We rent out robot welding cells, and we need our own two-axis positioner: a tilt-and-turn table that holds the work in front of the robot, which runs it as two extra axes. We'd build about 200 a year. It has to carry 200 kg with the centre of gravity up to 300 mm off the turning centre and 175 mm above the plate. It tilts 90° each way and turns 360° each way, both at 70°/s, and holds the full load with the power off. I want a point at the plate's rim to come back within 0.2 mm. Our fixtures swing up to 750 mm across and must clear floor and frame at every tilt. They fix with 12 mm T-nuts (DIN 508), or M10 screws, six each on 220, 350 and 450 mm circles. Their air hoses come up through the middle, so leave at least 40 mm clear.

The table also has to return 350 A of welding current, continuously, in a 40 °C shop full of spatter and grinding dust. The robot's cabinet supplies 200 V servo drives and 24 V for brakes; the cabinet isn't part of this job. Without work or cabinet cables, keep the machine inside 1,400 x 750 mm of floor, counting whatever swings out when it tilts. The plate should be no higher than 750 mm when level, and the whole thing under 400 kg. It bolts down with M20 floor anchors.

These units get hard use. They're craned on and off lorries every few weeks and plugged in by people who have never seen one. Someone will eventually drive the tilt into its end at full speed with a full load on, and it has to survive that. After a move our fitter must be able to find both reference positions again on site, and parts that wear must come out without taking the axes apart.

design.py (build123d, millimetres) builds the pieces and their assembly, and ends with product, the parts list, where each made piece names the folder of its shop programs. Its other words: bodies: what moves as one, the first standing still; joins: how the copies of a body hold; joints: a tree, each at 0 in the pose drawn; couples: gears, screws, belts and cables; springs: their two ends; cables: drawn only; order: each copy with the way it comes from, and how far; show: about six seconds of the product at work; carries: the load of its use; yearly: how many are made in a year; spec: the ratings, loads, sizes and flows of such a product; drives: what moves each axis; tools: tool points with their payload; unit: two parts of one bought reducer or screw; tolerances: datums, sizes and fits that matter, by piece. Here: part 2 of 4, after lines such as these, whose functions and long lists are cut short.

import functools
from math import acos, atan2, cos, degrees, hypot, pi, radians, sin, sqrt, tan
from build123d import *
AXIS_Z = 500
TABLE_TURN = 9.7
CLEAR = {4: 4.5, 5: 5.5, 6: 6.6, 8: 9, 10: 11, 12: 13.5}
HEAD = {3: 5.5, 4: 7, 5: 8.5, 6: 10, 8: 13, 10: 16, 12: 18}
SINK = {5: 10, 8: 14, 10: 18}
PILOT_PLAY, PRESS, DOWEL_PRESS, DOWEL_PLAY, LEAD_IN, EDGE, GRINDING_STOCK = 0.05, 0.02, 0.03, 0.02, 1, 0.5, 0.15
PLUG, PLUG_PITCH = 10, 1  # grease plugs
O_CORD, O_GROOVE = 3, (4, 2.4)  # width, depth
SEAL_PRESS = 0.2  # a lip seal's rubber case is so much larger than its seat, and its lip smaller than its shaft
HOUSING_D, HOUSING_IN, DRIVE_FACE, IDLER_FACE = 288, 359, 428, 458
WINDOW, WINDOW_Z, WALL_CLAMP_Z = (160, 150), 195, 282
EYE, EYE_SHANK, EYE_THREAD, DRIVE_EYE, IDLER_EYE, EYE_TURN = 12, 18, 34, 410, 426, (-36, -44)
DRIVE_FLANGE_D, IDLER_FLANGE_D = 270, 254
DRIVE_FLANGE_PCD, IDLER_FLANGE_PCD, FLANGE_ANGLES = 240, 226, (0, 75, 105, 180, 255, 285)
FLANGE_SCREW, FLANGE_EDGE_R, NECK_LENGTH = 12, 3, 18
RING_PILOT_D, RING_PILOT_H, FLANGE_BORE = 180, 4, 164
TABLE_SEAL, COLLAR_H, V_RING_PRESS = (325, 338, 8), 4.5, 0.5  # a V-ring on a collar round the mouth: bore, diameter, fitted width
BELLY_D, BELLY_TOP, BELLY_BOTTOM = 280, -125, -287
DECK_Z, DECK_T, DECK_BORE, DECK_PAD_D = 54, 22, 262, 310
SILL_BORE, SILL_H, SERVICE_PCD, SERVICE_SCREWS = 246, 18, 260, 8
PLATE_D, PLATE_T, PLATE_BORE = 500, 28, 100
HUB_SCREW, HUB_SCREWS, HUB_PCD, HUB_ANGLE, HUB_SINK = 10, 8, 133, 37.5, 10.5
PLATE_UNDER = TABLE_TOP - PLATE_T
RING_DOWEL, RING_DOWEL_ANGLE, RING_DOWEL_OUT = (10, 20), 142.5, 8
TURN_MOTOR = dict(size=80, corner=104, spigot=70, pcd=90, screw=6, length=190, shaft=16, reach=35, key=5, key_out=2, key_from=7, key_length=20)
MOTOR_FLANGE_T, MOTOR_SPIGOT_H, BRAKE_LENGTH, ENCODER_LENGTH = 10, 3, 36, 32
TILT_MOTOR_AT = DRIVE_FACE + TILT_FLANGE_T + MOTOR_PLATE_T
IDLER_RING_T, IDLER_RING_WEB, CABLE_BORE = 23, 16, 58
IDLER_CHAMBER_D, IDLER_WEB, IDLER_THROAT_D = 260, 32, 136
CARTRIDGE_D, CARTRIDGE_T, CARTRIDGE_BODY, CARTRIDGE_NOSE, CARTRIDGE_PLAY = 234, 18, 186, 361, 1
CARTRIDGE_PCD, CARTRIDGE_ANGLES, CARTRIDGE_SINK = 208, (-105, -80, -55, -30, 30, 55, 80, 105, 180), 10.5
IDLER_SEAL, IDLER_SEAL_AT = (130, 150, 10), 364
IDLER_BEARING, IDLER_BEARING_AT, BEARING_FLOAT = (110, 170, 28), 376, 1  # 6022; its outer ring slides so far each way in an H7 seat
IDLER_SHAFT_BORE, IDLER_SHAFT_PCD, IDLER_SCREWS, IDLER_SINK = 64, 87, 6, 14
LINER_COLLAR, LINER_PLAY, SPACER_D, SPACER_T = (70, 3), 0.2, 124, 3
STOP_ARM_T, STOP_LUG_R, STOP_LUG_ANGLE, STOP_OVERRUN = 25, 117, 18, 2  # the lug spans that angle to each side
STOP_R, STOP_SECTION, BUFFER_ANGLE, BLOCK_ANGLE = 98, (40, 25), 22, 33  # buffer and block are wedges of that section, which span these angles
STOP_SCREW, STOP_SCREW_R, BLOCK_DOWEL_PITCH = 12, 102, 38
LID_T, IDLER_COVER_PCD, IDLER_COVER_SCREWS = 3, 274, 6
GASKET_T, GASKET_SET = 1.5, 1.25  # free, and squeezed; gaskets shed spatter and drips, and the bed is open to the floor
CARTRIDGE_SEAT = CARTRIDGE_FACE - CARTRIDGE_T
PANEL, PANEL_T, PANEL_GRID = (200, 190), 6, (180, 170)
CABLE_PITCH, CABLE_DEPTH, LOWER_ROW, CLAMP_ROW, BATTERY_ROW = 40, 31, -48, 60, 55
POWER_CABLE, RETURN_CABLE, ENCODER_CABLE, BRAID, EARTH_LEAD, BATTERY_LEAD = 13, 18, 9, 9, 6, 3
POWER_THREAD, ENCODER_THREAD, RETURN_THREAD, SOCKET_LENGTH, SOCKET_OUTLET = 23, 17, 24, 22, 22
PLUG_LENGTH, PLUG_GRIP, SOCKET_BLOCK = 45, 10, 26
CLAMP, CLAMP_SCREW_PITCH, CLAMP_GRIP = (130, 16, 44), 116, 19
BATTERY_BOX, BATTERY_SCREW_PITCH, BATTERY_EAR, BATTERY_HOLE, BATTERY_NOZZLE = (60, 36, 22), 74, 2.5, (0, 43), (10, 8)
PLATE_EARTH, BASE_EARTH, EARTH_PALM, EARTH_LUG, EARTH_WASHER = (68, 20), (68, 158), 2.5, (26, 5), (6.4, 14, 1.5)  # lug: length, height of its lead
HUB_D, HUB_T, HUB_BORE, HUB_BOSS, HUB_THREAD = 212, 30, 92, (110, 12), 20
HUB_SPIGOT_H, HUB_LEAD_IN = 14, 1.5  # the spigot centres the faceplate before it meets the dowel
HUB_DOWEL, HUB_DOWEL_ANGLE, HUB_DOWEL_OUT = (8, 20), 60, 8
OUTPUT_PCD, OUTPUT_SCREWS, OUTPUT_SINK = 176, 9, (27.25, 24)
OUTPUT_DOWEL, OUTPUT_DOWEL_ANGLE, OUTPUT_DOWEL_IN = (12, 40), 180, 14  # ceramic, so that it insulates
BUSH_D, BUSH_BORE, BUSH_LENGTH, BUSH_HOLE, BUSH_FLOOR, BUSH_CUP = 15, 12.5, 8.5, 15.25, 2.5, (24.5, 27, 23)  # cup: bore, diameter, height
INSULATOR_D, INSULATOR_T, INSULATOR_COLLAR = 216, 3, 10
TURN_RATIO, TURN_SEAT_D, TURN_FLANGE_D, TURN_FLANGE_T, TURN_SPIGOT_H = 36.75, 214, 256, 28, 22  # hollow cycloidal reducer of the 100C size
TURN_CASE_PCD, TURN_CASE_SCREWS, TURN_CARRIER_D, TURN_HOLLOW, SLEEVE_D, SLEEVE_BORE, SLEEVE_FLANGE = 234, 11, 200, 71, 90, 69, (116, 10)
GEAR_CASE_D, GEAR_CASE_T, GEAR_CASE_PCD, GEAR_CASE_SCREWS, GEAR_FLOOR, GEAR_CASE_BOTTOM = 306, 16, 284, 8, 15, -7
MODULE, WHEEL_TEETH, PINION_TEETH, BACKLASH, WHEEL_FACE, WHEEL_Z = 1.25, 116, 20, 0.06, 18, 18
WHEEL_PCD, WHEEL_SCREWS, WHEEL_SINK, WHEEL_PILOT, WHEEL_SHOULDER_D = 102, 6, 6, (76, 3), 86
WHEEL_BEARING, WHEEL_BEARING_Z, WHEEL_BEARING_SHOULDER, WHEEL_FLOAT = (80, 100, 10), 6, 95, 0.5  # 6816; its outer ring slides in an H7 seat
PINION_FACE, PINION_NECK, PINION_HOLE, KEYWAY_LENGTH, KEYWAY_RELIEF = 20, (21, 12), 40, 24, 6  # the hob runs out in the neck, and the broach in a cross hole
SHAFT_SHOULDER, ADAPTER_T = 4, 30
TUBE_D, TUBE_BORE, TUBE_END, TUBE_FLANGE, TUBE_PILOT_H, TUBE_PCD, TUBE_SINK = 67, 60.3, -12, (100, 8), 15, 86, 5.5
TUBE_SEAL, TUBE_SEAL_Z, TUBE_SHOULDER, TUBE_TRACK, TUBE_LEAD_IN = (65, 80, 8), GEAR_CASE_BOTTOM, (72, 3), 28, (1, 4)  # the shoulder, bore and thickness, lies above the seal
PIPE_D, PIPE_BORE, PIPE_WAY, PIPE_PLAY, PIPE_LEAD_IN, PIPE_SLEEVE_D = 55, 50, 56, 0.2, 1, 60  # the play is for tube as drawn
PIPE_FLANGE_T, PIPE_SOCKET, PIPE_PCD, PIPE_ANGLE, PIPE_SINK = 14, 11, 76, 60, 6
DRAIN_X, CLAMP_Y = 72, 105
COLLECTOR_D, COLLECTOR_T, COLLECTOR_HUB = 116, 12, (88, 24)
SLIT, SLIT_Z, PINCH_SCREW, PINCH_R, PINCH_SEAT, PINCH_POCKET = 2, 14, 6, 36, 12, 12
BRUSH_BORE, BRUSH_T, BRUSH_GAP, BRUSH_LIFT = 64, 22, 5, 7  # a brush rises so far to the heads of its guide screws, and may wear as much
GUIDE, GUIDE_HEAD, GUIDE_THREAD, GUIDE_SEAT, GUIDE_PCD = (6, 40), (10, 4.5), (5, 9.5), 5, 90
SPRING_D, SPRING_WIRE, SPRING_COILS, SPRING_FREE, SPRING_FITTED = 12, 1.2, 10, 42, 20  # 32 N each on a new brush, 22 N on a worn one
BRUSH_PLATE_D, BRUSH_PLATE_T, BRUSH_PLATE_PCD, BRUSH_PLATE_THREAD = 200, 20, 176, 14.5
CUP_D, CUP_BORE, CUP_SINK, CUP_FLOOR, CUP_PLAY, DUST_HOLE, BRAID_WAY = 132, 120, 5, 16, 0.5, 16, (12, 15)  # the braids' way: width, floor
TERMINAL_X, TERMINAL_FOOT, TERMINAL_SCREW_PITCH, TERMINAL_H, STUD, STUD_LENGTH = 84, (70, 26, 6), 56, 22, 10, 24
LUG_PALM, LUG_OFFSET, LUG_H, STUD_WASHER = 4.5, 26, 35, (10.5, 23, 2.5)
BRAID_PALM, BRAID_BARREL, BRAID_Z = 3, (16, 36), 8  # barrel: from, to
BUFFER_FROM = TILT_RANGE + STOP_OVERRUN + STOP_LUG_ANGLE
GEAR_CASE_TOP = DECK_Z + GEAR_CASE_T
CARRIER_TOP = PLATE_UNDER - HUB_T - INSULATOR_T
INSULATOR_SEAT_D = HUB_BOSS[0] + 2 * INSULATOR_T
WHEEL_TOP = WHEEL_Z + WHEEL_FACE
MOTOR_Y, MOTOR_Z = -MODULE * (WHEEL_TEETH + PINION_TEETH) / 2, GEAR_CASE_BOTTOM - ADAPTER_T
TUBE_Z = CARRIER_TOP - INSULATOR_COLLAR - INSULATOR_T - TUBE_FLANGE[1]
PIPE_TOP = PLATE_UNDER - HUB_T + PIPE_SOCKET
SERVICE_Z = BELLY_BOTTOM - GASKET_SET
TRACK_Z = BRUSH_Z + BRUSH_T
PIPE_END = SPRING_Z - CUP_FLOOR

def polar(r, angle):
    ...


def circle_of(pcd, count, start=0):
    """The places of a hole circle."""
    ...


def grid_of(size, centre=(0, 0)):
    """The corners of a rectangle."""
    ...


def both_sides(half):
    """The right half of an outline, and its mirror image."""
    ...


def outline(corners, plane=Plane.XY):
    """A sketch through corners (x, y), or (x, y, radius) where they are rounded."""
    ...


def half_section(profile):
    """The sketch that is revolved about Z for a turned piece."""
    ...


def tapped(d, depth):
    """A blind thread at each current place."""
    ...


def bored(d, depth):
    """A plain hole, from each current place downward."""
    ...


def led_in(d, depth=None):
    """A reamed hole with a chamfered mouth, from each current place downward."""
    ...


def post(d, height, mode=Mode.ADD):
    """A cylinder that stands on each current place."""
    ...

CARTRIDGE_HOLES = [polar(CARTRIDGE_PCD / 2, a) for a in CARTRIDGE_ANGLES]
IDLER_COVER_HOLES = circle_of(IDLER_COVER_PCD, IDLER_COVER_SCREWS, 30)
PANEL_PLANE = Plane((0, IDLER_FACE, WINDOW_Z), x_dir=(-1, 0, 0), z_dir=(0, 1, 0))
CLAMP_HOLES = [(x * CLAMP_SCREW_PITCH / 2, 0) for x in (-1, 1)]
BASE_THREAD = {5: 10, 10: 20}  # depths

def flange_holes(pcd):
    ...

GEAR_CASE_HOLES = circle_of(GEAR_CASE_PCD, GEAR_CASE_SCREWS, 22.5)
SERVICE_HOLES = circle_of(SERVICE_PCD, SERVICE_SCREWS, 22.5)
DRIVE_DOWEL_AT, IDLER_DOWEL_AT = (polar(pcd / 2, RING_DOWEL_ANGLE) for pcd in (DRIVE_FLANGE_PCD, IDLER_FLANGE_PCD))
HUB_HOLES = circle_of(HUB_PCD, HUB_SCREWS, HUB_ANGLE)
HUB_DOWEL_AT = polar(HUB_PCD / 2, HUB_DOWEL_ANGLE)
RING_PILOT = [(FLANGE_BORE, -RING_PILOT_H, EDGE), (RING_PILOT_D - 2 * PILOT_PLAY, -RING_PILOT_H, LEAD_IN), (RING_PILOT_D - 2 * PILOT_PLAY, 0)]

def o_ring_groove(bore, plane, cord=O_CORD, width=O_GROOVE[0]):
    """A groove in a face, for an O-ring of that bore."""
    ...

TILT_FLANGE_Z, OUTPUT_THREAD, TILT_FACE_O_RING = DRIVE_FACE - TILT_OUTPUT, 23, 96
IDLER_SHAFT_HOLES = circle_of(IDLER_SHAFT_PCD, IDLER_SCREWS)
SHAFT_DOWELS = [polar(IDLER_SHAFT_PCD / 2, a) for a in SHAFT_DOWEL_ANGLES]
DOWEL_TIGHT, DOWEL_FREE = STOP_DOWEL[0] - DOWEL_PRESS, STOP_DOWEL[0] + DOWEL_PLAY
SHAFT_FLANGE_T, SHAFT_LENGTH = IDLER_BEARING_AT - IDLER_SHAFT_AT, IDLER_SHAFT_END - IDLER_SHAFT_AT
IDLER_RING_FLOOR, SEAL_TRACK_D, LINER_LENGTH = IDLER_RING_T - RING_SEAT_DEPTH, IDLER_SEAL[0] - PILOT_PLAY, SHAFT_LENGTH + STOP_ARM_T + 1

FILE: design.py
IDLER_RING_PROFILE = [
    *RING_PILOT, (IDLER_FLANGE_D, 0, EDGE), (IDLER_FLANGE_D, IDLER_RING_T, EDGE), (IDLER_SEAL[0], IDLER_RING_T, EDGE), (IDLER_SEAL[0], IDLER_RING_FLOOR),
    (CABLE_BORE, IDLER_RING_FLOOR, EDGE), (CABLE_BORE, IDLER_RING_FLOOR - IDLER_RING_WEB, 3), (FLANGE_BORE, IDLER_RING_FLOOR - IDLER_RING_WEB)]
LINER_PROFILE = [
    (CABLE_BORE, 0, EDGE), (LINER_COLLAR[0] - LINER_PLAY, 0, EDGE), (LINER_COLLAR[0] - LINER_PLAY, LINER_COLLAR[1] - LINER_PLAY, EDGE),
    (IDLER_SHAFT_BORE - LINER_PLAY, LINER_COLLAR[1] - LINER_PLAY), (IDLER_SHAFT_BORE - LINER_PLAY, LINER_LENGTH, EDGE), (CABLE_BORE, LINER_LENGTH, 1.5)]
NOSE_Z, SEAL_FLOOR, BEARING_FLOOR = (y - CARTRIDGE_SEAT for y in (CARTRIDGE_NOSE, IDLER_SEAL_AT, IDLER_BEARING_AT - BEARING_FLOAT))
CARTRIDGE_PROFILE = [
    (IDLER_THROAT_D, NOSE_Z, EDGE), (CARTRIDGE_BODY, NOSE_Z, LEAD_IN), (CARTRIDGE_BODY, 0), (CARTRIDGE_D, 0, EDGE), (CARTRIDGE_D, CARTRIDGE_T, EDGE), (IDLER_BEARING[1], CARTRIDGE_T, LEAD_IN),
    (IDLER_BEARING[1], BEARING_FLOOR), (IDLER_SEAL[1], BEARING_FLOOR, LEAD_IN), (IDLER_SEAL[1], SEAL_FLOOR), (IDLER_THROAT_D, SEAL_FLOOR)]
BLOCK_SCREW_AT = (0, STOP_SCREW_R - STOP_R)
BLOCK_DOWELS = [(x * BLOCK_DOWEL_PITCH / 2, BLOCK_SCREW_AT[1]) for x in (-1, 1)]
BUFFER_PLACES, BLOCK_PLACES = (  # on the cartridge's face, with Y outward
    [Rot(0, 0, side * (BUFFER_FROM + angle) - 90) * Pos(0, STOP_R) for side in (1, -1)] for angle in (BUFFER_ANGLE / 2, BUFFER_ANGLE + BLOCK_ANGLE / 2))
STOP_HOLES, STOP_DOWELS = ([tuple((place * Pos(*p)).position)[:2] for place in BLOCK_PLACES for p in points] for points in ([BLOCK_SCREW_AT], BLOCK_DOWELS))


def make_idler_ring():
    with BuildPart() as part:
        revolve(half_section(IDLER_RING_PROFILE), Axis.Z)
        with Locations(*flange_holes(IDLER_FLANGE_PCD)):
            Hole(FLANGE_SCREW / 2)
        with Locations(IDLER_DOWEL_AT):
            Hole((RING_DOWEL[0] - DOWEL_PRESS) / 2)
        with Locations(*IDLER_SHAFT_HOLES):
            Hole(8 / 2)
        with Locations((0, 0, IDLER_RING_FLOOR)), Locations(*SHAFT_DOWELS):
            led_in(DOWEL_FREE)
    return part.part


def make_idler_cartridge():
    """Holds the idler bearing and its seal. It floats on its screws until the shaft is home, so the tilt reducer alone sets the axis."""
    with BuildPart() as part:
        revolve(half_section(CARTRIDGE_PROFILE), Axis.Z)
        with Locations((0, 0, CARTRIDGE_T)):
            with Locations(*CARTRIDGE_HOLES):
                CounterBoreHole(CLEAR[10] / 2, SINK[10] / 2, CARTRIDGE_SINK)
            with Locations(*STOP_HOLES):
                Hole(STOP_SCREW / 2)
            with Locations(*STOP_DOWELS):
                Hole(DOWEL_TIGHT / 2)
    return part.part


def idler_shaft_profile(stock=0):
    """Stock stays on what is ground: the seal's track and the bearing's seat."""
    track, seat = SEAL_TRACK_D + 2 * stock, IDLER_BEARING[0] + PRESS + 2 * stock
    return [(IDLER_SHAFT_BORE, LINER_COLLAR[1], EDGE), LINER_COLLAR, (LINER_COLLAR[0], 0, EDGE), (track, 0, 2 + stock), (track, SHAFT_FLANGE_T, EDGE + stock),
            (seat, SHAFT_FLANGE_T), (seat, SHAFT_LENGTH, LEAD_IN + stock), (IDLER_SHAFT_BORE, SHAFT_LENGTH, LEAD_IN)]


def make_idler_shaft():
    """Hollow for the cables. Its screws pass inside the bearing, so that both are drawn out of the housing together."""
    with BuildPart() as part:
        revolve(half_section(idler_shaft_profile()), Axis.Z)
        with Locations(*IDLER_SHAFT_HOLES):
            Hole(CLEAR[8] / 2)
        with Locations(*SHAFT_DOWELS):
            Hole(DOWEL_TIGHT / 2)
    return part.part


def make_cable_liner():
    """Keeps the cables off the steel as the shaft turns round them; its collar is shut in between shaft and ring."""
    with BuildPart() as part:
        revolve(half_section(LINER_PROFILE), Axis.Z)
    return part.part


def make_bearing_spacer():
    """Through it the stop arm holds the idler bearing's inner ring against its shoulder."""
    return round_lid(SPACER_D, IDLER_BEARING[0] + 0.5, SPACER_T)


# A run-away at full speed and peak torque, with the payload at its farthest, sinks about 12 degrees into a buffer and ends at about 5,400 Nm.
# That is 55 kN on the lug and at most 60 kN on a hardened dowel, which shears at 115; the cartridge's screws hold 6,300 Nm.
def make_stop_arm():
    """Its lug meets a buffer just past the controller's limit."""
    with BuildPart() as part:
        with BuildSketch() as plan:
            Polygon((0, 0), polar(2 * STOP_LUG_R, -STOP_LUG_ANGLE), polar(2 * STOP_LUG_R, STOP_LUG_ANGLE), align=None)
            Circle(STOP_LUG_R, mode=Mode.INTERSECT)
            Circle(SPACER_D / 2)
            flanks = plan.edges().filter_by(GeomType.LINE)
            roots, tips = ([flank.vertices().sort_by(Axis.X)[k] for flank in flanks] for k in (0, 1))
            fillet(roots, 12)
            fillet([plan.vertices().sort_by_distance(tip)[0] for tip in tips], 2)
            Circle(IDLER_SHAFT_BORE / 2 + EDGE, mode=Mode.SUBTRACT)
        extrude(amount=STOP_ARM_T)
        with Locations((0, 0, STOP_ARM_T)), Locations(*IDLER_SHAFT_HOLES):
            CounterBoreHole(CLEAR[8] / 2, SINK[8] / 2, IDLER_SINK)
        with Locations(*SHAFT_DOWELS):
            Hole(DOWEL_FREE / 2)
    return part.part


def wedge(angle):
    """The plan of a buffer or a block: both its mitred ends point at the tilt axis."""
    return outline(both_sides([((STOP_R + y) * tan(radians(angle / 2)), y) for y in (-STOP_SECTION[0] / 2, STOP_SECTION[0] / 2)]))


def make_stop_buffer():
    """Polyurethane of 95 Shore A, bonded to its block."""
    with BuildPart() as part:
        extrude(wedge(BUFFER_ANGLE), STOP_SECTION[1])
    return part.part


def make_stop_block():
    """Backs a buffer; its inner edge limits the float of the bearing's outer ring."""
    with BuildPart() as part:
        extrude(wedge(BLOCK_ANGLE), STOP_SECTION[1])
        with Locations(BLOCK_SCREW_AT):
            Hole(CLEAR[STOP_SCREW] / 2)
        with Locations(*[Location(p, (180, 0, 0)) for p in BLOCK_DOWELS]):
            CounterSinkHole(DOWEL_FREE / 2, DOWEL_FREE / 2 + EDGE, counter_sink_angle=90)
    return part.part


def round_lid(d, bore, thickness, *patterns):
    """A flat disc or ring with hole patterns (diameter, places)."""
    with BuildPart() as part:
        post(d, thickness)
        if bore:
            Hole(bore / 2)
        for size, places in patterns:
            with Locations(*places):
                Hole(size / 2)
    return part.part


def make_idler_cover():
    return round_lid(HOUSING_D, 0, LID_T, (CLEAR[5], IDLER_COVER_HOLES))


def make_idler_gasket():
    return round_lid(HOUSING_D, IDLER_CHAMBER_D, GASKET_T, (CLEAR[5], IDLER_COVER_HOLES))


# ================================================================ connector plate
POWER_SOCKETS = [(-CABLE_PITCH, 0), (-CABLE_PITCH, LOWER_ROW)]  # turning motor, tilt motor
ENCODER_SOCKETS = [(CABLE_PITCH, 0), (CABLE_PITCH, LOWER_ROW)]
RETURN_SOCKET = (0, 0)
PANEL_CLAMP_HOLES = [(x, CLAMP_ROW) for x, _ in CLAMP_HOLES]
BATTERY_HOLES = [(x * BATTERY_SCREW_PITCH / 2, BATTERY_ROW) for x in (-1, 1)]
PANEL_THREADS = {4: BATTERY_HOLES, 5: PANEL_CLAMP_HOLES, 6: [PLATE_EARTH]}


def make_connector_plate():
    with BuildPart() as part:
        with BuildSketch():
            RectangleRounded(*PANEL, 8)
        extrude(amount=PANEL_T)
        cut = ((CLEAR[5], grid_of(PANEL_GRID)), (POWER_THREAD + 0.5, POWER_SOCKETS), (ENCODER_THREAD + 0.5, ENCODER_SOCKETS), (RETURN_THREAD + 0.5, [RETURN_SOCKET]), (BATTERY_NOZZLE[0], [BATTERY_HOLE]))
        for d, places in (*cut, *PANEL_THREADS.items()):
            with Locations(*places):
                Hole(d / 2)
    return part.part


def make_connector_gasket():
    with BuildPart() as part:
        with BuildSketch():
            RectangleRounded(*PANEL, 8)
            RectangleRounded(*WINDOW, 15, mode=Mode.SUBTRACT)
        extrude(amount=GASKET_T)
        with Locations(*grid_of(PANEL_GRID)):
            Hole(CLEAR[5] / 2)
    return part.part


# ================================================================ turning drive
TURN_CASE_HOLES = circle_of(TURN_CASE_PCD, TURN_CASE_SCREWS, 90)
ADAPTER_HOLES = circle_of(TURN_MOTOR["pcd"], 4, 45)
TURN_MOTOR_HOLES = [(x, y + MOTOR_Y) for x, y in ADAPTER_HOLES]
CASE_CLAMP_HOLES = [(x, CLAMP_Y) for x, _ in CLAMP_HOLES]
DRAIN_HOLES = [(DRAIN_X, 0), (-DRAIN_X, 0)]
OUTPUT_HOLES = circle_of(OUTPUT_PCD, OUTPUT_SCREWS)
OUTPUT_DOWEL_AT = polar(OUTPUT_PCD / 2, OUTPUT_DOWEL_ANGLE)
TUBE_HOLES = circle_of(TUBE_PCD, 4)
WHEEL_HOLES = circle_of(WHEEL_PCD, WHEEL_SCREWS)
PIPE_HOLES = circle_of(PIPE_PCD, 4, PIPE_ANGLE)
TURN_MOTOR_O_RING, SMALL_O_CORD, SMALL_O_GROOVE = 73, 2, (2.5, 1.55)
MOTOR_RECESS, MOTOR_THREAD = MOTOR_SPIGOT_H + 1, 12
GEAR_CASE_BORES = [  # diameter and floor, from the top down
    (TURN_SEAT_D, GEAR_FLOOR), (WHEEL_BEARING[1], WHEEL_BEARING_Z - WHEEL_FLOAT), (WHEEL_BEARING_SHOULDER, TUBE_SEAL_Z + TUBE_SEAL[2] + TUBE_SHOULDER[1]),
    (TUBE_SHOULDER[0], TUBE_SEAL_Z + TUBE_SEAL[2]), (TUBE_SEAL[1], GEAR_CASE_BOTTOM)]
GEAR_CASE_LEAD_INS = (LEAD_IN, EDGE, 0, 0, 0)


def make_gear_case():
    """Carries the hollow reducer above and the motor below, and holds the grease of their gears."""
    pilot = DECK_BORE - 2 * PILOT_PLAY
    with BuildPart() as part:
        revolve(half_section([(0, GEAR_CASE_TOP), (GEAR_CASE_D, GEAR_CASE_TOP), (GEAR_CASE_D, DECK_Z), (pilot, DECK_Z), (pilot, GEAR_CASE_BOTTOM, LEAD_IN), (0, GEAR_CASE_BOTTOM)]), Axis.Z)
        top = GEAR_CASE_TOP
        for (d, floor), lead in zip(GEAR_CASE_BORES, GEAR_CASE_LEAD_INS):
            mouth = [(d, top - lead), (d + 2 * lead, top)] if lead else [(d, top)]
            revolve(half_section([(0, floor), (d, floor), *mouth, (0, top)]), Axis.Z, mode=Mode.SUBTRACT)
            top = floor
        with Locations((0, 0, GEAR_CASE_BOTTOM)):  # the tube's seal goes in from below, so that it can be changed through the belly
            Cone(TUBE_SEAL[1] / 2 + LEAD_IN, TUBE_SEAL[1] / 2, LEAD_IN, align=(Align.CENTER, Align.CENTER, Align.MIN), mode=Mode.SUBTRACT)
        with Locations(*GEAR_CASE_HOLES):
            Hole(CLEAR[10] / 2)
        with Locations((0, 0, GEAR_CASE_TOP)), Locations(*TURN_CASE_HOLES):
            tapped(10, BASE_THREAD[10])
        with Locations(*DRAIN_HOLES):
            Hole(PLUG / 2)
        with Locations((0, MOTOR_Y, GEAR_CASE_BOTTOM)):
            Hole(PINION_HOLE / 2)
            post(TURN_MOTOR["spigot"], MOTOR_RECESS, Mode.SUBTRACT)
        extrude(o_ring_groove(TURN_MOTOR_O_RING, Plane((0, MOTOR_Y, GEAR_CASE_BOTTOM)), SMALL_O_CORD, SMALL_O_GROOVE[0]), SMALL_O_GROOVE[1], mode=Mode.SUBTRACT)
        for d, depth, places in ((TURN_MOTOR["screw"], MOTOR_THREAD, TURN_MOTOR_HOLES), (5, MOTOR_THREAD + 1, CASE_CLAMP_HOLES)):
            with Locations(*[Location((*p, GEAR_CASE_BOTTOM), (180, 0, 0)) for p in places]):
                tapped(d, depth)
    return part.part


def motor_flange(m):
    """A motor's square flange, with its corners turned off."""
    with BuildSketch() as sketch:
        Rectangle(m["size"], m["size"])
        Circle(m["corner"] / 2, mode=Mode.INTERSECT)
    return sketch.sketch


def make_motor_adapter():
    """Sets the turning motor down to make room for the pinion's hub; the motor's screws pass through it."""
    with BuildPart() as part:
        extrude(motor_flange(TURN_MOTOR), ADAPTER_T)
        with Locations((0, 0, ADAPTER_T)):
            post(TURN_MOTOR["spigot"] - PILOT_PLAY, MOTOR_SPIGOT_H)
        chamfer(part.edges().sort_by(Axis.Z)[-1], EDGE)
        Hole(PINION_HOLE / 2)
        post(TURN_MOTOR["spigot"], MOTOR_RECESS, Mode.SUBTRACT)
        extrude(o_ring_groove(TURN_MOTOR_O_RING, Plane.XY, SMALL_O_CORD, SMALL_O_GROOVE[0]), SMALL_O_GROOVE[1], mode=Mode.SUBTRACT)
        with Locations(*ADAPTER_HOLES):
            Hole(CLEAR[TURN_MOTOR["screw"]] / 2)
    return part.part


def gear_outline(teeth, plane):
    """Involute spur teeth of 20 degrees, the first on +X."""
    pitch, step = MODULE * teeth / 2, 360 / teeth
    base, tip, root = pitch * cos(radians(20)), pitch + MODULE, pitch - 1.25 * MODULE
    involute = lambda r: tan(acos(min(base / r, 1))) - acos(min(base / r, 1))
    half = lambda r: degrees((pi * MODULE / 2 - BACKLASH) / 2 / pitch + involute(pitch) - involute(r))
    toe = root + 0.15 * MODULE
    flank = [toe + (tip - toe) * t for t in (0, 0.2, 0.45, 0.7, 1)]
    heel = half(toe) + degrees(0.15 * MODULE / root)
    with BuildSketch(plane) as sketch:
        with BuildLine():
            for k in range(teeth):
                a = k * step
                for side in (-1, 1):
                    Spline(*[polar(r, a + side * half(r)) for r in flank])
                    RadiusArc(polar(toe, a + side * half(toe)), polar(root, a + side * heel), -side * 0.2 * MODULE)
                RadiusArc(polar(tip, a - half(tip)), polar(tip, a + half(tip)), -tip)
                RadiusArc(polar(root, a + heel), polar(root, a + step - heel), -root)
        make_face()
    return sketch.sketch


WHEEL_D, PINION_D = MODULE * (WHEEL_TEETH + 2), MODULE * (PINION_TEETH + 2)
WHEEL_SEAT_Z = WHEEL_BEARING_Z + WHEEL_BEARING[2] - WHEEL_Z
PINION_LENGTH = WHEEL_Z + (WHEEL_FACE + PINION_FACE) / 2 - MOTOR_Z - SHAFT_SHOULDER
TEETH_FROM, PINION_SOCKET = PINION_LENGTH - PINION_FACE, TURN_MOTOR["reach"] - SHAFT_SHOULDER + 1


def wheel_profile(stock=0):
    """The centre gear's blank; stock stays on what is ground after hardening."""
    seat, pilot, end = WHEEL_BEARING[0] + PRESS + 2 * stock, WHEEL_PILOT[0] - 2 * stock, WHEEL_SEAT_Z - WHEEL_BEARING[2] + EDGE
    return [(SLEEVE_BORE, end, EDGE), (seat, end, EDGE + stock), (seat, WHEEL_SEAT_Z), (WHEEL_SHOULDER_D, WHEEL_SEAT_Z), (WHEEL_SHOULDER_D, 0, LEAD_IN), (WHEEL_D, 0, EDGE), (WHEEL_D, WHEEL_FACE, EDGE),
            (pilot, WHEEL_FACE, EDGE + stock), (pilot, WHEEL_FACE - WHEEL_PILOT[1] - 1), (SLEEVE_BORE, WHEEL_FACE - WHEEL_PILOT[1] - 1, EDGE)]


def pinion_profile(stock=0):
    """The pinion's blank, before its neck is cut."""
    bore = TURN_MOTOR["shaft"] - 2 * stock
    return [(bore, 0, EDGE + stock), (PINION_D, 0, EDGE), (PINION_D, PINION_LENGTH, LEAD_IN), (CLEAR[5], PINION_LENGTH), (CLEAR[5], PINION_SOCKET), (bore, PINION_SOCKET)]


def groove(d, outer, z, width):
    """The half section of a groove round a shaft, from z upward."""
    return half_section([(d, z), (outer + 1, z), (outer + 1, z + width), (d, z + width)])


def make_centre_gear():
    with BuildPart() as part:
        revolve(half_section(wheel_profile()), Axis.Z)
        extrude(gear_outline(WHEEL_TEETH, Plane.XY), 2 * WHEEL_FACE, both=True, mode=Mode.INTERSECT)
        with Locations(*[Location(p, (180, 0, 0)) for p in WHEEL_HOLES]):
            CounterBoreHole(CLEAR[5] / 2, SINK[5] / 2, WHEEL_SINK)
    return part.part


KEYWAY_TO = TURN_MOTOR["shaft"] / 2 + TURN_MOTOR["key_out"] + 0.3  # DIN 6885, 5 x 5
RELIEF_PLANE = Plane((PINION_D / 2, 0, KEYWAY_LENGTH + 1), z_dir=(1, 0, 0))


def make_pinion():
    """Too small to be bored for the motor's shaft, its teeth stand on a hub; a screw draws it onto the shaft's shoulder."""
    with BuildPart() as part:
        revolve(half_section(pinion_profile()), Axis.Z)
        revolve(groove(PINION_NECK[0], PINION_D, TEETH_FROM - PINION_NECK[1], PINION_NECK[1]), Axis.Z, mode=Mode.SUBTRACT)
        with BuildSketch(Plane.XY.offset(TEETH_FROM)):
            Circle(PINION_D)
            add(gear_outline(PINION_TEETH, Plane.XY), mode=Mode.SUBTRACT)
        extrude(amount=PINION_FACE, mode=Mode.SUBTRACT)
        Box(KEYWAY_TO, TURN_MOTOR["key"], KEYWAY_LENGTH, align=(Align.MIN, Align.CENTER, Align.MIN), mode=Mode.SUBTRACT)
        with Locations(RELIEF_PLANE):
            bored(KEYWAY_RELIEF, PINION_D / 2)
    return part.part


TUBE_O_RING, TUBE_O_RING_Z, TUBE_TIP = TURN_HOLLOW - 5, -TUBE_PILOT_H / 2, TUBE_END - TUBE_Z


def tube_profile(stock=0):
    """Stock stays on the seal's track, which is hardened and ground."""
    pilot, track, (rise, run) = TURN_HOLLOW - PILOT_PLAY, TUBE_SEAL[0] + 2 * stock, TUBE_LEAD_IN
    return [(TUBE_BORE, TUBE_FLANGE[1], EDGE), (*TUBE_FLANGE, EDGE), (TUBE_FLANGE[0], 0, EDGE), (pilot, 0), (pilot, -TUBE_PILOT_H, LEAD_IN), (TUBE_D, -TUBE_PILOT_H), (TUBE_D, TUBE_TIP + TUBE_TRACK),
            (track, TUBE_TIP + TUBE_TRACK), (track, TUBE_TIP + run * (1 + stock / rise)), (TUBE_SEAL[0] - 2 * rise, TUBE_TIP), (TUBE_BORE, TUBE_TIP, EDGE)]


def make_centre_tube():
    """Turns with the reducer's output and closes its grease bath, with an O-ring above and in a lip seal below; it also steadies the live pipe."""
    with BuildPart() as part:
        revolve(half_section(tube_profile()), Axis.Z)
        revolve(groove(TUBE_O_RING, TURN_HOLLOW, TUBE_O_RING_Z - O_GROOVE[0] / 2, O_GROOVE[0]), Axis.Z, mode=Mode.SUBTRACT)
        with Locations((0, 0, TUBE_FLANGE[1])), Locations(*TUBE_HOLES):
            CounterBoreHole(CLEAR[5] / 2, SINK[5] / 2, TUBE_SINK)
    return part.part


# The hollow reducer's parts count their heights from the tilt axis.
TURN_BOTTOM, TURN_O_RING, TURN_O_RING_Z = GEAR_CASE_TOP - TURN_SPIGOT_H, TURN_SEAT_D - 5, GEAR_CASE_TOP - 10
SLEEVE_TOP, RACE_TOP, TUBE_THREAD = TURN_BOTTOM + 22, TURN_BOTTOM + 40, 12


def make_turn_reducer_case():
    seat, top, flange, bore = TURN_SEAT_D - PILOT_PLAY, CARRIER_TOP - 5, GEAR_CASE_TOP + TURN_FLANGE_T, TURN_CARRIER_D + PILOT_PLAY
    groove = (TURN_O_RING_Z - O_GROOVE[0] / 2, TURN_O_RING_Z + O_GROOVE[0] / 2)
    with BuildPart() as part:
        revolve(half_section([(bore - 10, TURN_BOTTOM), (seat, TURN_BOTTOM, LEAD_IN), (seat, groove[0]), (TURN_O_RING, groove[0]), (TURN_O_RING, groove[1]), (seat, groove[1]), (seat, GEAR_CASE_TOP),
                              (TURN_FLANGE_D, GEAR_CASE_TOP), (TURN_FLANGE_D, flange), (seat, flange), (seat, top), (bore, top), (bore, RACE_TOP),
                              (bore - 26, RACE_TOP), (bore - 26, TURN_BOTTOM + 12), (bore - 10, TURN_BOTTOM + 12)]), Axis.Z)
        with Locations(*TURN_CASE_HOLES):
            Hole(CLEAR[10] / 2)
    return part.part

def make_turn_reducer_output():
    d = TURN_CARRIER_D
    with BuildPart() as part:
        revolve(half_section([(SLEEVE_D + PILOT_PLAY, TURN_BOTTOM), (d - 10, TURN_BOTTOM), (d - 10, TURN_BOTTOM + 11.95), (d - 26, TURN_BOTTOM + 11.95), (d - 26, RACE_TOP + 0.05), (d, RACE_TOP + 0.05),
                              (d, CARRIER_TOP, EDGE), (INSULATOR_SEAT_D, CARRIER_TOP, EDGE), (INSULATOR_SEAT_D, TUBE_Z), (TURN_HOLLOW, TUBE_Z, LEAD_IN),
                              (TURN_HOLLOW, SLEEVE_TOP + 0.05), (SLEEVE_D + PILOT_PLAY, SLEEVE_TOP + 0.05)]), Axis.Z)
        with Locations((0, 0, CARRIER_TOP)):
            with Locations(*OUTPUT_HOLES):
                bored(12, OUTPUT_THREAD)
            with Locations(OUTPUT_DOWEL_AT):
                led_in(OUTPUT_DOWEL[0] + DOWEL_PLAY, OUTPUT_DOWEL_IN + 2)
        with Locations((0, 0, TUBE_Z)), Locations(*TUBE_HOLES):
            bored(5, TUBE_THREAD)
    return part.part


def make_turn_reducer_input():
    pilot, flange = WHEEL_PILOT[0] - PILOT_PLAY, WHEEL_TOP + SLEEVE_FLANGE[1]
    with BuildPart() as part:
        revolve(half_section([(SLEEVE_BORE, WHEEL_TOP - WHEEL_PILOT[1]), (pilot, WHEEL_TOP - WHEEL_PILOT[1], EDGE), (pilot, WHEEL_TOP), (SLEEVE_FLANGE[0], WHEEL_TOP), (SLEEVE_FLANGE[0], flange),
                              (SLEEVE_D, flange), (SLEEVE_D, SLEEVE_TOP), (SLEEVE_BORE, SLEEVE_TOP)]), Axis.Z)
        with Locations((0, 0, flange)), Locations(*WHEEL_HOLES):
            bored(5, SLEEVE_FLANGE[1])
    return part.part


# ================================================================ table hub and welding return
HUB_PROFILE = [
    (HUB_BORE, HUB_SPIGOT_H, EDGE), (PLATE_BORE - PILOT_PLAY, HUB_SPIGOT_H, HUB_LEAD_IN), (PLATE_BORE - PILOT_PLAY, 0), (HUB_D, 0, LEAD_IN), (HUB_D, -HUB_T, LEAD_IN), (HUB_BOSS[0] - PILOT_PLAY, -HUB_T),
    (HUB_BOSS[0] - PILOT_PLAY, -HUB_T - HUB_BOSS[1], LEAD_IN), (PIPE_WAY, -HUB_T - HUB_BOSS[1], EDGE), (PIPE_WAY, -HUB_T, EDGE), (HUB_BORE, -HUB_T)]
INSULATOR_PROFILE = [
    (HUB_BOSS[0], INSULATOR_T, EDGE), (INSULATOR_D, INSULATOR_T, EDGE), (INSULATOR_D, 0, EDGE), (INSULATOR_SEAT_D - PILOT_PLAY, 0),
    (INSULATOR_SEAT_D - PILOT_PLAY, -INSULATOR_COLLAR, EDGE), (HUB_BOSS[0], -INSULATOR_COLLAR)]
BUSH_PROFILE = [
    (BUSH_BORE, BUSH_FLOOR), (BUSH_CUP[0], BUSH_FLOOR), (BUSH_CUP[0], BUSH_CUP[2]), BUSH_CUP[1:], (BUSH_CUP[1], 0, 0.3), (BUSH_D, 0), (BUSH_D, -BUSH_LENGTH, 0.3), (BUSH_BORE, -BUSH_LENGTH)]
PIPE_FLANGE_PROFILE = [
    (PIPE_D + PIPE_PLAY, 0, EDGE), (HUB_BORE - 2 * PILOT_PLAY, 0, LEAD_IN), (HUB_BORE - 2 * PILOT_PLAY, PIPE_FLANGE_T, EDGE), (PIPE_BORE, PIPE_FLANGE_T, 2),
    (PIPE_BORE, PIPE_SOCKET), (PIPE_D + PIPE_PLAY, PIPE_SOCKET)]
COLLECTOR_H = COLLECTOR_T + COLLECTOR_HUB[1]
COLLECTOR_PROFILE = [
    (PIPE_D + PIPE_PLAY, 0, EDGE), (COLLECTOR_D, 0, EDGE), (COLLECTOR_D, COLLECTOR_T, EDGE), (COLLECTOR_HUB[0], COLLECTOR_T),
    (COLLECTOR_HUB[0], COLLECTOR_H, EDGE), (PIPE_D + PIPE_PLAY, COLLECTOR_H, LEAD_IN)]
PINCH_PLANE = Plane((PINCH_SEAT, PINCH_R, (SLIT_Z + SLIT + COLLECTOR_H) / 2), x_dir=(0, 1, 0), z_dir=(1, 0, 0))
CUP_TOP, CUP_BOTTOM = TRACK_Z + COLLECTOR_T - SERVICE_Z, -CUP_SINK - CUP_FLOOR
BRUSH_PLATE_PROFILE = [
    (BRUSH_BORE, CUP_BOTTOM, LEAD_IN), (CUP_D, CUP_BOTTOM, LEAD_IN), (CUP_D, 0), (BRUSH_PLATE_D, 0, EDGE), (BRUSH_PLATE_D, BRUSH_PLATE_T, LEAD_IN), (CUP_D, BRUSH_PLATE_T),
    (CUP_D, CUP_TOP, EDGE), (CUP_BORE, CUP_TOP, 2), (CUP_BORE, -CUP_SINK), (BRUSH_BORE, -CUP_SINK, 2)]
GUIDES = circle_of(GUIDE_PCD, 4, 45)
DUST_HOLES = circle_of(CUP_BORE - DUST_HOLE - 4, 2)  # on the sides to which the cradle tips
BRUSH_PLATE_HOLES = circle_of(BRUSH_PLATE_PCD, 3, 60)
TERMINAL_HOLES = [(TERMINAL_X, y * TERMINAL_SCREW_PITCH / 2) for y in (-1, 1)]
PIPE_LENGTH, HUB_DOWEL_DEPTH = PIPE_TOP - PIPE_END, HUB_DOWEL[1] - HUB_DOWEL_OUT + 2
PIPE_SLEEVE_LENGTH = PLATE_UNDER - HUB_T - HUB_BOSS[1] - TRACK_Z - COLLECTOR_H


def make_output_flange():
    with BuildPart() as part:
        revolve(half_section(HUB_PROFILE), Axis.Z)
        with Locations(*HUB_HOLES):
            tapped(HUB_SCREW, HUB_THREAD)
        with Locations(*OUTPUT_HOLES):
            CounterBoreHole(BUSH_HOLE / 2, OUTPUT_SINK[0] / 2, OUTPUT_SINK[1])
        with Locations(HUB_DOWEL_AT):
            bored(HUB_DOWEL[0] - DOWEL_PRESS, HUB_DOWEL_DEPTH)
        with Locations(OUTPUT_DOWEL_AT):
            Hole((OUTPUT_DOWEL[0] + DOWEL_PLAY) / 2)
        with Locations((0, 0, -HUB_T)), Locations(*PIPE_HOLES):
            bored(5, HUB_BOSS[1])
    return part.part


def make_insulating_disc():
    with BuildPart() as part:
        revolve(half_section(INSULATOR_PROFILE), Axis.Z)
        with Locations(*OUTPUT_HOLES):
            Hole(BUSH_HOLE / 2)
        with Locations(OUTPUT_DOWEL_AT):
            Hole(BUSH_BORE / 2)
    return part.part


def make_insulating_bush():
    """Its cup walls the earthed washer, disc springs and screw head off from the live flange."""
    with BuildPart() as part:
        revolve(half_section(BUSH_PROFILE), Axis.Z)
    return part.part


def make_pipe_flange():
    with BuildPart() as part:
        revolve(half_section(PIPE_FLANGE_PROFILE), Axis.Z)
        with Locations((0, 0, PIPE_FLANGE_T)), Locations(*PIPE_HOLES):
            CounterBoreHole(CLEAR[5] / 2, SINK[5] / 2, PIPE_SINK)
    return part.part


def make_centre_pipe():
    """Carries the welding current down to the collector, and the fixture's hoses up."""
    with BuildPart() as part:
        revolve(half_section([(PIPE_BORE, 0), (PIPE_D, 0, PIPE_LEAD_IN), (PIPE_D, PIPE_LENGTH, PIPE_LEAD_IN), (PIPE_BORE, PIPE_LENGTH)]), Axis.Z)
    return part.part


def make_pipe_sleeve():
    """Insulates the pipe from the centre tube, and is the shoulder that sets the collector's height and takes the brushes' thrust."""
    return round_lid(PIPE_SLEEVE_D, PIPE_D + PIPE_PLAY, PIPE_SLEEVE_LENGTH)


def make_collector_ring():
    """Two slits free half of its hub, which the pinch screw draws tight round the pipe; the track stays whole."""
    with BuildPart() as part:
        revolve(half_section(COLLECTOR_PROFILE), Axis.Z)
        with BuildSketch(PINCH_PLANE):
            SlotCenterPoint((PINCH_POCKET, 0), (0, 0), PINCH_POCKET)
        extrude(amount=COLLECTOR_D, mode=Mode.SUBTRACT)
        with Locations(PINCH_PLANE):
            CounterBoreHole(PINCH_SCREW / 2, CLEAR[PINCH_SCREW] / 2, PINCH_SEAT)
        with Locations((-SLIT / 2, 0, SLIT_Z)):
            Box(COLLECTOR_D, COLLECTOR_D, SLIT, align=(Align.MIN, Align.CENTER, Align.MIN), mode=Mode.SUBTRACT)
            Box(SLIT, COLLECTOR_D, COLLECTOR_H, align=Align.MIN, mode=Mode.SUBTRACT)
    return part.part


def make_brush_plate():
    """A cup that the collector closes, so the brushes have a room of their own; their dust and warm air leave through its floor, outside the cradle."""
    with BuildPart() as part:
        revolve(half_section(BRUSH_PLATE_PROFILE), Axis.Z)
        with Locations((0, 0, BRAID_WAY[1])):
            Box(BRAID_WAY[0], 2 * BRUSH_PLATE_D, CUP_TOP, align=(Align.CENTER, Align.CENTER, Align.MIN), mode=Mode.SUBTRACT)
        with Locations(*DUST_HOLES):
            Hole(DUST_HOLE / 2)
        with Locations((0, 0, -CUP_SINK)), Locations(*GUIDES):
            CounterBoreHole(GUIDE_THREAD[0] / 2, GUIDE[0] / 2, GUIDE_SEAT)
        with Locations((0, 0, BRUSH_PLATE_T)), Locations(*TERMINAL_HOLES):
            tapped(5, MOTOR_THREAD)
        with Locations(*[Location(p, (180, 0, 0)) for p in BRUSH_PLATE_HOLES]):  # blind, so that no earthed screw shows inside
            tapped(6, BRUSH_PLATE_THREAD)
    return part.part


def make_brush_spring():
    return round_lid(SPRING_D, SPRING_D - 2 * SPRING_WIRE, SPRING_FITTED)


def make_service_cover():
    return round_lid(BELLY_D, CUP_D + CUP_PLAY, LID_T, (CLEAR[5], SERVICE_HOLES), (CLEAR[6], BRUSH_PLATE_HOLES))


def make_service_gasket():
    return round_lid(BELLY_D, SILL_BORE, GASKET_T, (CLEAR[5], SERVICE_HOLES))


# ================================================================ bought: motors, on the flange's face with the shaft along +Z
def stator_length(m):
    return m["length"] - BRAKE_LENGTH - ENCODER_LENGTH


def socket_plane(m, side):
    """Where the power (1) or the encoder (-1) plug seats on a motor."""
    z = -stator_length(m) + SOCKET_BLOCK / 2 + 3 if side > 0 else -m["length"] + ENCODER_LENGTH / 2
    return Plane((side * (m["size"] + SOCKET_BLOCK + 4) / 2, SOCKET_BLOCK / 2, z), x_dir=(1, 0, 0), z_dir=(0, 1, 0))


def motor_socket(m, side, thread):
    """An angled, keyed socket on a motor's side."""
    with Locations(socket_plane(m, side)):
        post(thread, PLUG_GRIP)
        with Locations((-side * 8, 0, 0)):
            Box(SOCKET_BLOCK + 16, SOCKET_BLOCK, SOCKET_BLOCK, align=(Align.CENTER, Align.CENTER, Align.MAX))


def motor_frame(m, plane):
    """The motor's section, relieved at the corners for its screws."""
    with BuildSketch(plane) as sketch:
        Rectangle(m["size"], m["size"])
        with Locations(*grid_of((m["size"], m["size"]))):
            notch = m["size"] - m["pcd"] / sqrt(2) + HEAD[m["screw"]] + 3
            RectangleRounded(notch, notch, 6, mode=Mode.SUBTRACT)
    return sketch.sketch


def make_stator(m):
    with BuildPart() as part:
        extrude(motor_flange(m), -MOTOR_FLANGE_T)
        with Locations(*circle_of(m["pcd"], 4, 45)):
            Hole(CLEAR[m["screw"]] / 2)
        post(m["spigot"] - PILOT_PLAY, MOTOR_SPIGOT_H)
        extrude(motor_frame(m, Plane.XY.offset(-MOTOR_FLANGE_T)), MOTOR_FLANGE_T - stator_length(m))
        motor_socket(m, 1, POWER_THREAD)
        Hole((m["shaft"] + SHAFT_SHOULDER + PILOT_PLAY) / 2)
        with Locations((0, 0, -18)):
            bored(m["size"] / 2 + 1, stator_length(m) - 32)
    return part.part


def make_rotor(m):
    shaft, journal, core, back, disc = m["shaft"], m["shaft"] + SHAFT_SHOULDER, m["size"] / 2, -stator_length(m), m["size"] * 0.65
    code = -m["length"] + ENCODER_LENGTH - 7
    with BuildPart() as part:
        revolve(half_section([(0, m["reach"]), (shaft, m["reach"], EDGE), (shaft, SHAFT_SHOULDER), (journal, SHAFT_SHOULDER), (journal, -18.05), (core, -18.05), (core, back + 14.05), (journal, back + 14.05),
                              (journal, back - 4), (disc, back - 4), (disc, back - 9), (shaft, back - 9), (shaft, code), (core, code), (core, code - 2), (0, code - 2)]), Axis.Z)
        with BuildSketch(Plane.YZ.offset(shaft / 2 + m["key_out"] - m["key"])), Locations((0, m["key_from"] + m["key_length"] / 2)):
            SlotOverall(m["key_length"], m["key"], rotation=90)
        extrude(amount=m["key"], mode=Mode.SUBTRACT)
        with Locations((0, 0, m["reach"])):
            bored(m["key"], 18)
    return part.part


def make_brake(m):
    """Springs close it on the rotor's disc; 24 V lifts it."""
    with BuildPart() as part:
        extrude(motor_frame(m, Plane.XY.offset(-stator_length(m))), -BRAKE_LENGTH)
        Hole(m["shaft"] / 2 + 1)
        with Locations((0, 0, -stator_length(m))):
            bored(m["size"] * 0.65 + 2, 9.3)
    return part.part


def make_encoder(m):
    """The end cap, with the encoder's board behind the rotor's code disc."""
    top = -m["length"] + ENCODER_LENGTH
    with BuildPart() as part:
        with Locations((0, 0, -m["length"])):
            post(m["size"] * 0.85, ENCODER_LENGTH)
        fillet(part.edges().sort_by(Axis.Z)[0], 3)
        motor_socket(m, -1, ENCODER_THREAD)
        for z, depth in ((top, 11), (top - 12.6, ENCODER_LENGTH - 16)):
            with Locations((0, 0, z)):
                bored(m["size"] * 0.7, depth)
        with Locations((0, 0, top)):
            bored(6, 14)
    return part.part


def make_key(m):
    """DIN 6885 A, as it lies in the motor's shaft."""
    with BuildPart() as part:
        with BuildSketch(Plane.YZ.offset(m["shaft"] / 2 + m["key_out"] - m["key"])), Locations((0, m["key_from"] + m["key_length"] / 2)):
            SlotOverall(m["key_length"], m["key"], rotation=90)
        extrude(amount=m["key"])
    return part.part


# ================================================================ bought: standard parts
def turned(profile):
    with BuildPart() as part:
        revolve(half_section(profile), Axis.Z)
    return part.part


def with_hexagon(profile, top, across, depth):
    """A screw of that profile with a hexagon socket."""
    with BuildPart() as part:
        revolve(half_section(profile), Axis.Z)
        with BuildSketch(Plane.XY.offset(top)):
            RegularPolygon(across / 2, 6, major_radius=False)
        extrude(amount=-depth, mode=Mode.SUBTRACT)
    return part.part


@functools.cache
def make_screw(name):
    """ISO 4762 cap and ISO 7380 button screws, by their names."""
    standard, size = name.split(" M")
    d, length = map(int, size.split("x"))
    shank = [(0, -length), (d, -length, min(0.12 * d, 0.6))]
    if standard == "ISO4762":
        return with_hexagon([*shank, (d, 0), (HEAD[d], 0), (HEAD[d], d, d / 10), (0, d)], d, {4: 3, 5: 4, 6: 5, 8: 6, 10: 8, 12: 10}[d], 0.55 * d)
    head, high = {4: 7.6, 5: 9.5, 6: 10.5}[d], 0.55 * d
    return with_hexagon([*shank, (d, 0), (head, 0), (head, 0.15 * high), (0.9 * head, 0.4 * high), (0.66 * head, 0.78 * high), (0.42 * head, high), (0, high)], high, {4: 2.5, 5: 3, 6: 4}[d], 0.6 * high)


def make_grease_plug():
    return with_hexagon([(0, -8), (PLUG, -8, EDGE), (PLUG, 0), (14, 0), (14, 4, EDGE), (0, 4)], 4, 5, 5)


def make_dowel(d, length):
    return turned([(0, 0), (d, 0, 0.6), (d, length, 0.6), (0, length)])


def make_guide_screw():
    """ISO 7379; it stands on its shoulder."""
    (d, length), top = GUIDE_THREAD, GUIDE[1] + GUIDE_HEAD[1]
    return with_hexagon([(0, -length), (d, -length, EDGE), (d, 0), (GUIDE[0], 0), GUIDE, (GUIDE_HEAD[0], GUIDE[1]), (GUIDE_HEAD[0], top, EDGE), (0, top)], top, 3, 2.5)


def make_nut(d):
    """ISO 4032."""
    with BuildPart() as part:
        with BuildSketch():
            RegularPolygon(HEAD[d] / 2, 6, major_radius=False)
            Circle(d / 2, mode=Mode.SUBTRACT)
        extrude(amount=0.84 * d)
    return part.part


def make_washer(bore, d, thickness):
    """Conical spring washers and disc springs are drawn as they are pressed flat."""
    return round_lid(d, bore, thickness)


def make_o_ring(bore, cord=O_CORD):
    with BuildPart() as part:
        Torus((bore + cord) / 2, cord / 2)
    return part.part


def make_lip_seal(bore, d, width):
    """Its open side, which faces what it keeps back, is up."""
    lip = bore - SEAL_PRESS
    return turned([(bore + 4, 0), (d + SEAL_PRESS, 0, EDGE), (d + SEAL_PRESS, width, EDGE), (d - 4, width), (d - 4, 2), (bore + 7, 2), (bore + 6, width - 1),
                   (bore + 2, width - 1), (lip, width - 3), (lip, width - 4), (bore + 3, 3)])


def make_v_ring(bore, d, width):
    """Drawn as fitted: stretched by a tenth onto its collar, with its lip bent down by the face that it wipes."""
    grip = bore - 2 * V_RING_PRESS
    return turned([(grip, 0), (d - 3, 0), (d - 3, width / 2), (bore + 4, width - 3), (d, width - 1), (d - 1, width + V_RING_PRESS), (grip, width - 2)])


def make_bearing_ring(size, outer):
    """One ring of a sealed ball bearing; the balls and seals go with the outer one."""
    bore, d, width = size
    ball, middle, wall = 0.3 * (d - bore), (d + bore) / 2, 0.3 * (d - bore)
    with BuildPart() as part:
        if outer:
            lip, seal = bore + wall + 0.1, 0.06 * width
            revolve(half_section([(d, 0, EDGE), (d, width, EDGE), (d - wall, width), (d - wall, width - seal), (lip, width - seal), (lip, width - 2 * seal), (d - wall, width - 2 * seal),
                                  (d - wall, 2 * seal), (lip, 2 * seal), (lip, seal), (d - wall, seal), (d - wall, 0)]), Axis.Z)
            with Locations((0, 0, width / 2)), PolarLocations(middle / 2, round(1.9 * middle / ball)):
                Sphere(ball / 2)
        else:
            revolve(half_section([(bore, 0, EDGE), (bore + wall, 0), (bore + wall, width), (bore, width, EDGE)]), Axis.Z)
            with Locations((0, 0, width / 2)):
                Torus(middle / 2, ball / 2 + 0.05, mode=Mode.SUBTRACT)
    return part.part


def make_eye_bolt():
    """A swivel eye, which turns on its screw toward the chain; the two are drawn as one."""
    with BuildPart() as part:
        revolve(half_section([(0, -EYE_SHANK), (EYE, -EYE_SHANK, 1), (EYE, 0), (30, 0), (30, 5), (22, 10), (18, 10), (18, 15), (0, 15)]), Axis.Z)
        with Locations((0, 0, 28)):
            Torus(21, 6, rotation=(90, 0, 0))
        with BuildSketch(Plane.XY.offset(15)):
            RegularPolygon(4, 6, major_radius=False)
        extrude(amount=-6, mode=Mode.SUBTRACT)
    return part.part


# ================================================================ bought: electric parts
def make_plug(thread, cable):
    return turned([(thread, 0), (thread + 4, 0, EDGE), (thread + 4, 18, EDGE), (thread + 1, 18), (thread + 1, PLUG_LENGTH - 10), (cable + 5, PLUG_LENGTH - 8),
                   (cable + 5, PLUG_LENGTH, EDGE), (0, PLUG_LENGTH), (0, PLUG_GRIP), (thread, PLUG_GRIP)])


def make_panel_socket(thread, cable, coding=0):
    """Stands on the plate's inner face; its cable leaves toward +Y."""
    with BuildPart() as part:
        revolve(half_section([(0, -CABLE_DEPTH - 12), (thread + 2, -CABLE_DEPTH - 12, 2), (thread + 2, -4), (thread + 9, -4), (thread + 9, 0), (thread, 0),
                              (thread, SOCKET_LENGTH, EDGE), (thread - 5, SOCKET_LENGTH), (thread - 5, 7), (0, 7)]), Axis.Z)
        with Locations(Plane((0, 0, -CABLE_DEPTH), z_dir=(0, 1, 0))):
            post(cable + 5, SOCKET_OUTLET)
        with Locations(*[Rot(0, 0, a) * Pos(0, thread / 2 - 3, 7) for a in {0, coding}]):
            Box(2, 3, 12, align=(Align.CENTER, Align.CENTER, Align.MIN))
    return part.part


def make_socket_nut(thread):
    with BuildPart() as part:
        with BuildSketch():
            RegularPolygon(thread / 2 + 3, 6, major_radius=False)
            Circle(thread / 2, mode=Mode.SUBTRACT)
        extrude(amount=5)
    return part.part


def make_cable_clamp():
    """Its two halves and their rubber jaws are drawn as one, closed on the cables"""
    with BuildPart() as part:
        Box(*CLAMP, align=(Align.CENTER, Align.CENTER, Align.MIN))
        fillet(part.edges().filter_by(Axis.Z), 4)
        with Locations(*CLAMP_HOLES):
            Hole(CLEAR[5] / 2)
        for x, d in ((-CABLE_PITCH, POWER_CABLE), (0, RETURN_CABLE), (CABLE_PITCH, ENCODER_CABLE)):
            with Locations(Plane((x, 0, CABLE_DEPTH), z_dir=(0, 1, 0))):
                Hole(d / 2)
        with Locations(*[(x, 0, CLAMP[2]) for x, _ in CLAMP_HOLES]):
            bored(SINK[5], CLAMP[2] - CLAMP_GRIP)
    return part.part


def make_battery_box():
    """The cells lie inside, behind a lid; the leads leave through a nozzle that lines the plate's hole."""
    with BuildPart() as part:
        Box(*BATTERY_BOX, align=(Align.CENTER, Align.CENTER, Align.MIN))
        fillet(part.edges().filter_by(Axis.Z), 4)
        Box(BATTERY_SCREW_PITCH + 12, 14, BATTERY_EAR, align=(Align.CENTER, Align.CENTER, Align.MIN))
        with Locations((0, BATTERY_HOLE[1] - BATTERY_ROW, -BATTERY_NOZZLE[1])):
            post(BATTERY_NOZZLE[0] - 0.6, BATTERY_NOZZLE[1])
        with GridLocations(BATTERY_SCREW_PITCH, 0, 2, 1):
            Hole(CLEAR[4] / 2)
    return part.part


def make_brush():
    """Half a ring, with radial and concentric grooves that shed its dust; the heads of its guide screws lie in pockets, under the track."""
    with BuildPart() as part:
        post(COLLECTOR_D, BRUSH_T)
        Hole(BRUSH_BORE / 2)
        split(bisect_by=Plane.YZ.offset(BRUSH_GAP / 2))
        with Locations((0, 0, BRUSH_T)), PolarLocations(0, 3, -45, 135):
            Box(COLLECTOR_D, 5, 10, align=(Align.MIN, Align.CENTER, Align.CENTER), mode=Mode.SUBTRACT)
        for d in (GUIDE_PCD - 16, GUIDE_PCD + 16):
            revolve(half_section([(d - 1.5, BRUSH_T - 2), (d + 1.5, BRUSH_T - 2), (d + 1.5, BRUSH_T), (d - 1.5, BRUSH_T)]), Axis.Z, mode=Mode.SUBTRACT)
        with Locations((0, 0, BRUSH_T)), Locations(*GUIDES):
            CounterBoreHole(GUIDE[0] / 2 + 0.2, GUIDE_HEAD[0] / 2 + 0.5, SPRING_FITTED + BRUSH_T + GUIDE_SEAT - GUIDE[1] + BRUSH_LIFT)
    return part.part


def make_terminal():
    """A stud on an insulating foot. It comes out with the brushes, on the slack of the return cable."""
    with BuildPart() as part:
        with BuildSketch():
            SlotOverall(*TERMINAL_FOOT[:2])
            with GridLocations(TERMINAL_SCREW_PITCH, 0, 2, 1):
                Circle(CLEAR[5] / 2, mode=Mode.SUBTRACT)
        extrude(amount=TERMINAL_FOOT[2])
        post(TERMINAL_FOOT[1] - 2, TERMINAL_H)
        post(STUD, TERMINAL_H + STUD_LENGTH)
    return part.part


def make_return_lug():
    """Bent up at a right angle."""
    with BuildPart() as part:
        with Locations((-12, 0, 0)):
            Box(LUG_OFFSET + 12, 24, LUG_PALM, align=(Align.MIN, Align.CENTER, Align.MIN))
        Hole(STUD_WASHER[0] / 2)
        with Locations((LUG_OFFSET, 0, 0)):
            post(RETURN_CABLE + 1, LUG_H)
    return part.part


def make_braid_lug():
    """Its barrel points along +X."""
    with BuildPart() as part:
        with Locations((-10, 0, 0)):
            Box(BRAID_BARREL[0] + 14, 18, BRAID_PALM, align=(Align.MIN, Align.CENTER, Align.MIN))
        Hole(STUD_WASHER[0] / 2)
        with Locations(Plane((BRAID_BARREL[0], 0, BRAID / 2 + 1), z_dir=(1, 0, 0))):
            post(BRAID + 3, BRAID_BARREL[1] - BRAID_BARREL[0])
    return part.part


def make_earth_lug():
    with BuildPart() as part:
        with Locations((4, 0, 0)):
            Box(22, 14, EARTH_PALM, align=(Align.CENTER, Align.CENTER, Align.MIN))
        Hole(EARTH_WASHER[0] / 2)
        with Locations(Plane((12, 0, EARTH_LUG[1]), z_dir=(1, 0, 0))):
            post(EARTH_LEAD + 3, EARTH_LUG[0] - 12)
    return part.part


# ================================================================ places
CRADLE = Location((0, 0, AXIS_Z))
TABLE = CRADLE * Rot(0, 0, TABLE_TURN)
TILT_MOTOR_PLACE = Plane((0, -TILT_MOTOR_AT, AXIS_Z), x_dir=(1, 0, 0), z_dir=(0, 1, 0)).location
TURN_MOTOR_PLACE = CRADLE * Pos(0, MOTOR_Y, MOTOR_Z)
TURN_ROTOR_PLACE = TURN_MOTOR_PLACE * Rot(0, 0, 180 / PINION_TEETH)
COLLECTOR = TABLE * Pos(0, 0, TRACK_Z)
PANEL_INSIDE = PANEL_PLANE.offset(GASKET_SET).location
FLIP = Rot(180, 0, 0)
TERMINAL = CRADLE * Location((TERMINAL_X, 0, SERVICE_Z + BRUSH_PLATE_T), 90)
BRAID_LUGS = [TERMINAL * Location((0, 0, TERMINAL_H + k * BRAID_PALM), 180 * k) for k in range(2)]
RETURN_LUG = TERMINAL * Location((0, 0, TERMINAL_H + 2 * BRAID_PALM), -90)
EARTH_LUGS = [PANEL_INSIDE * Location((*PLATE_EARTH, PANEL_T), 90), PANEL_PLANE.location * Location(BASE_EARTH, -90)]
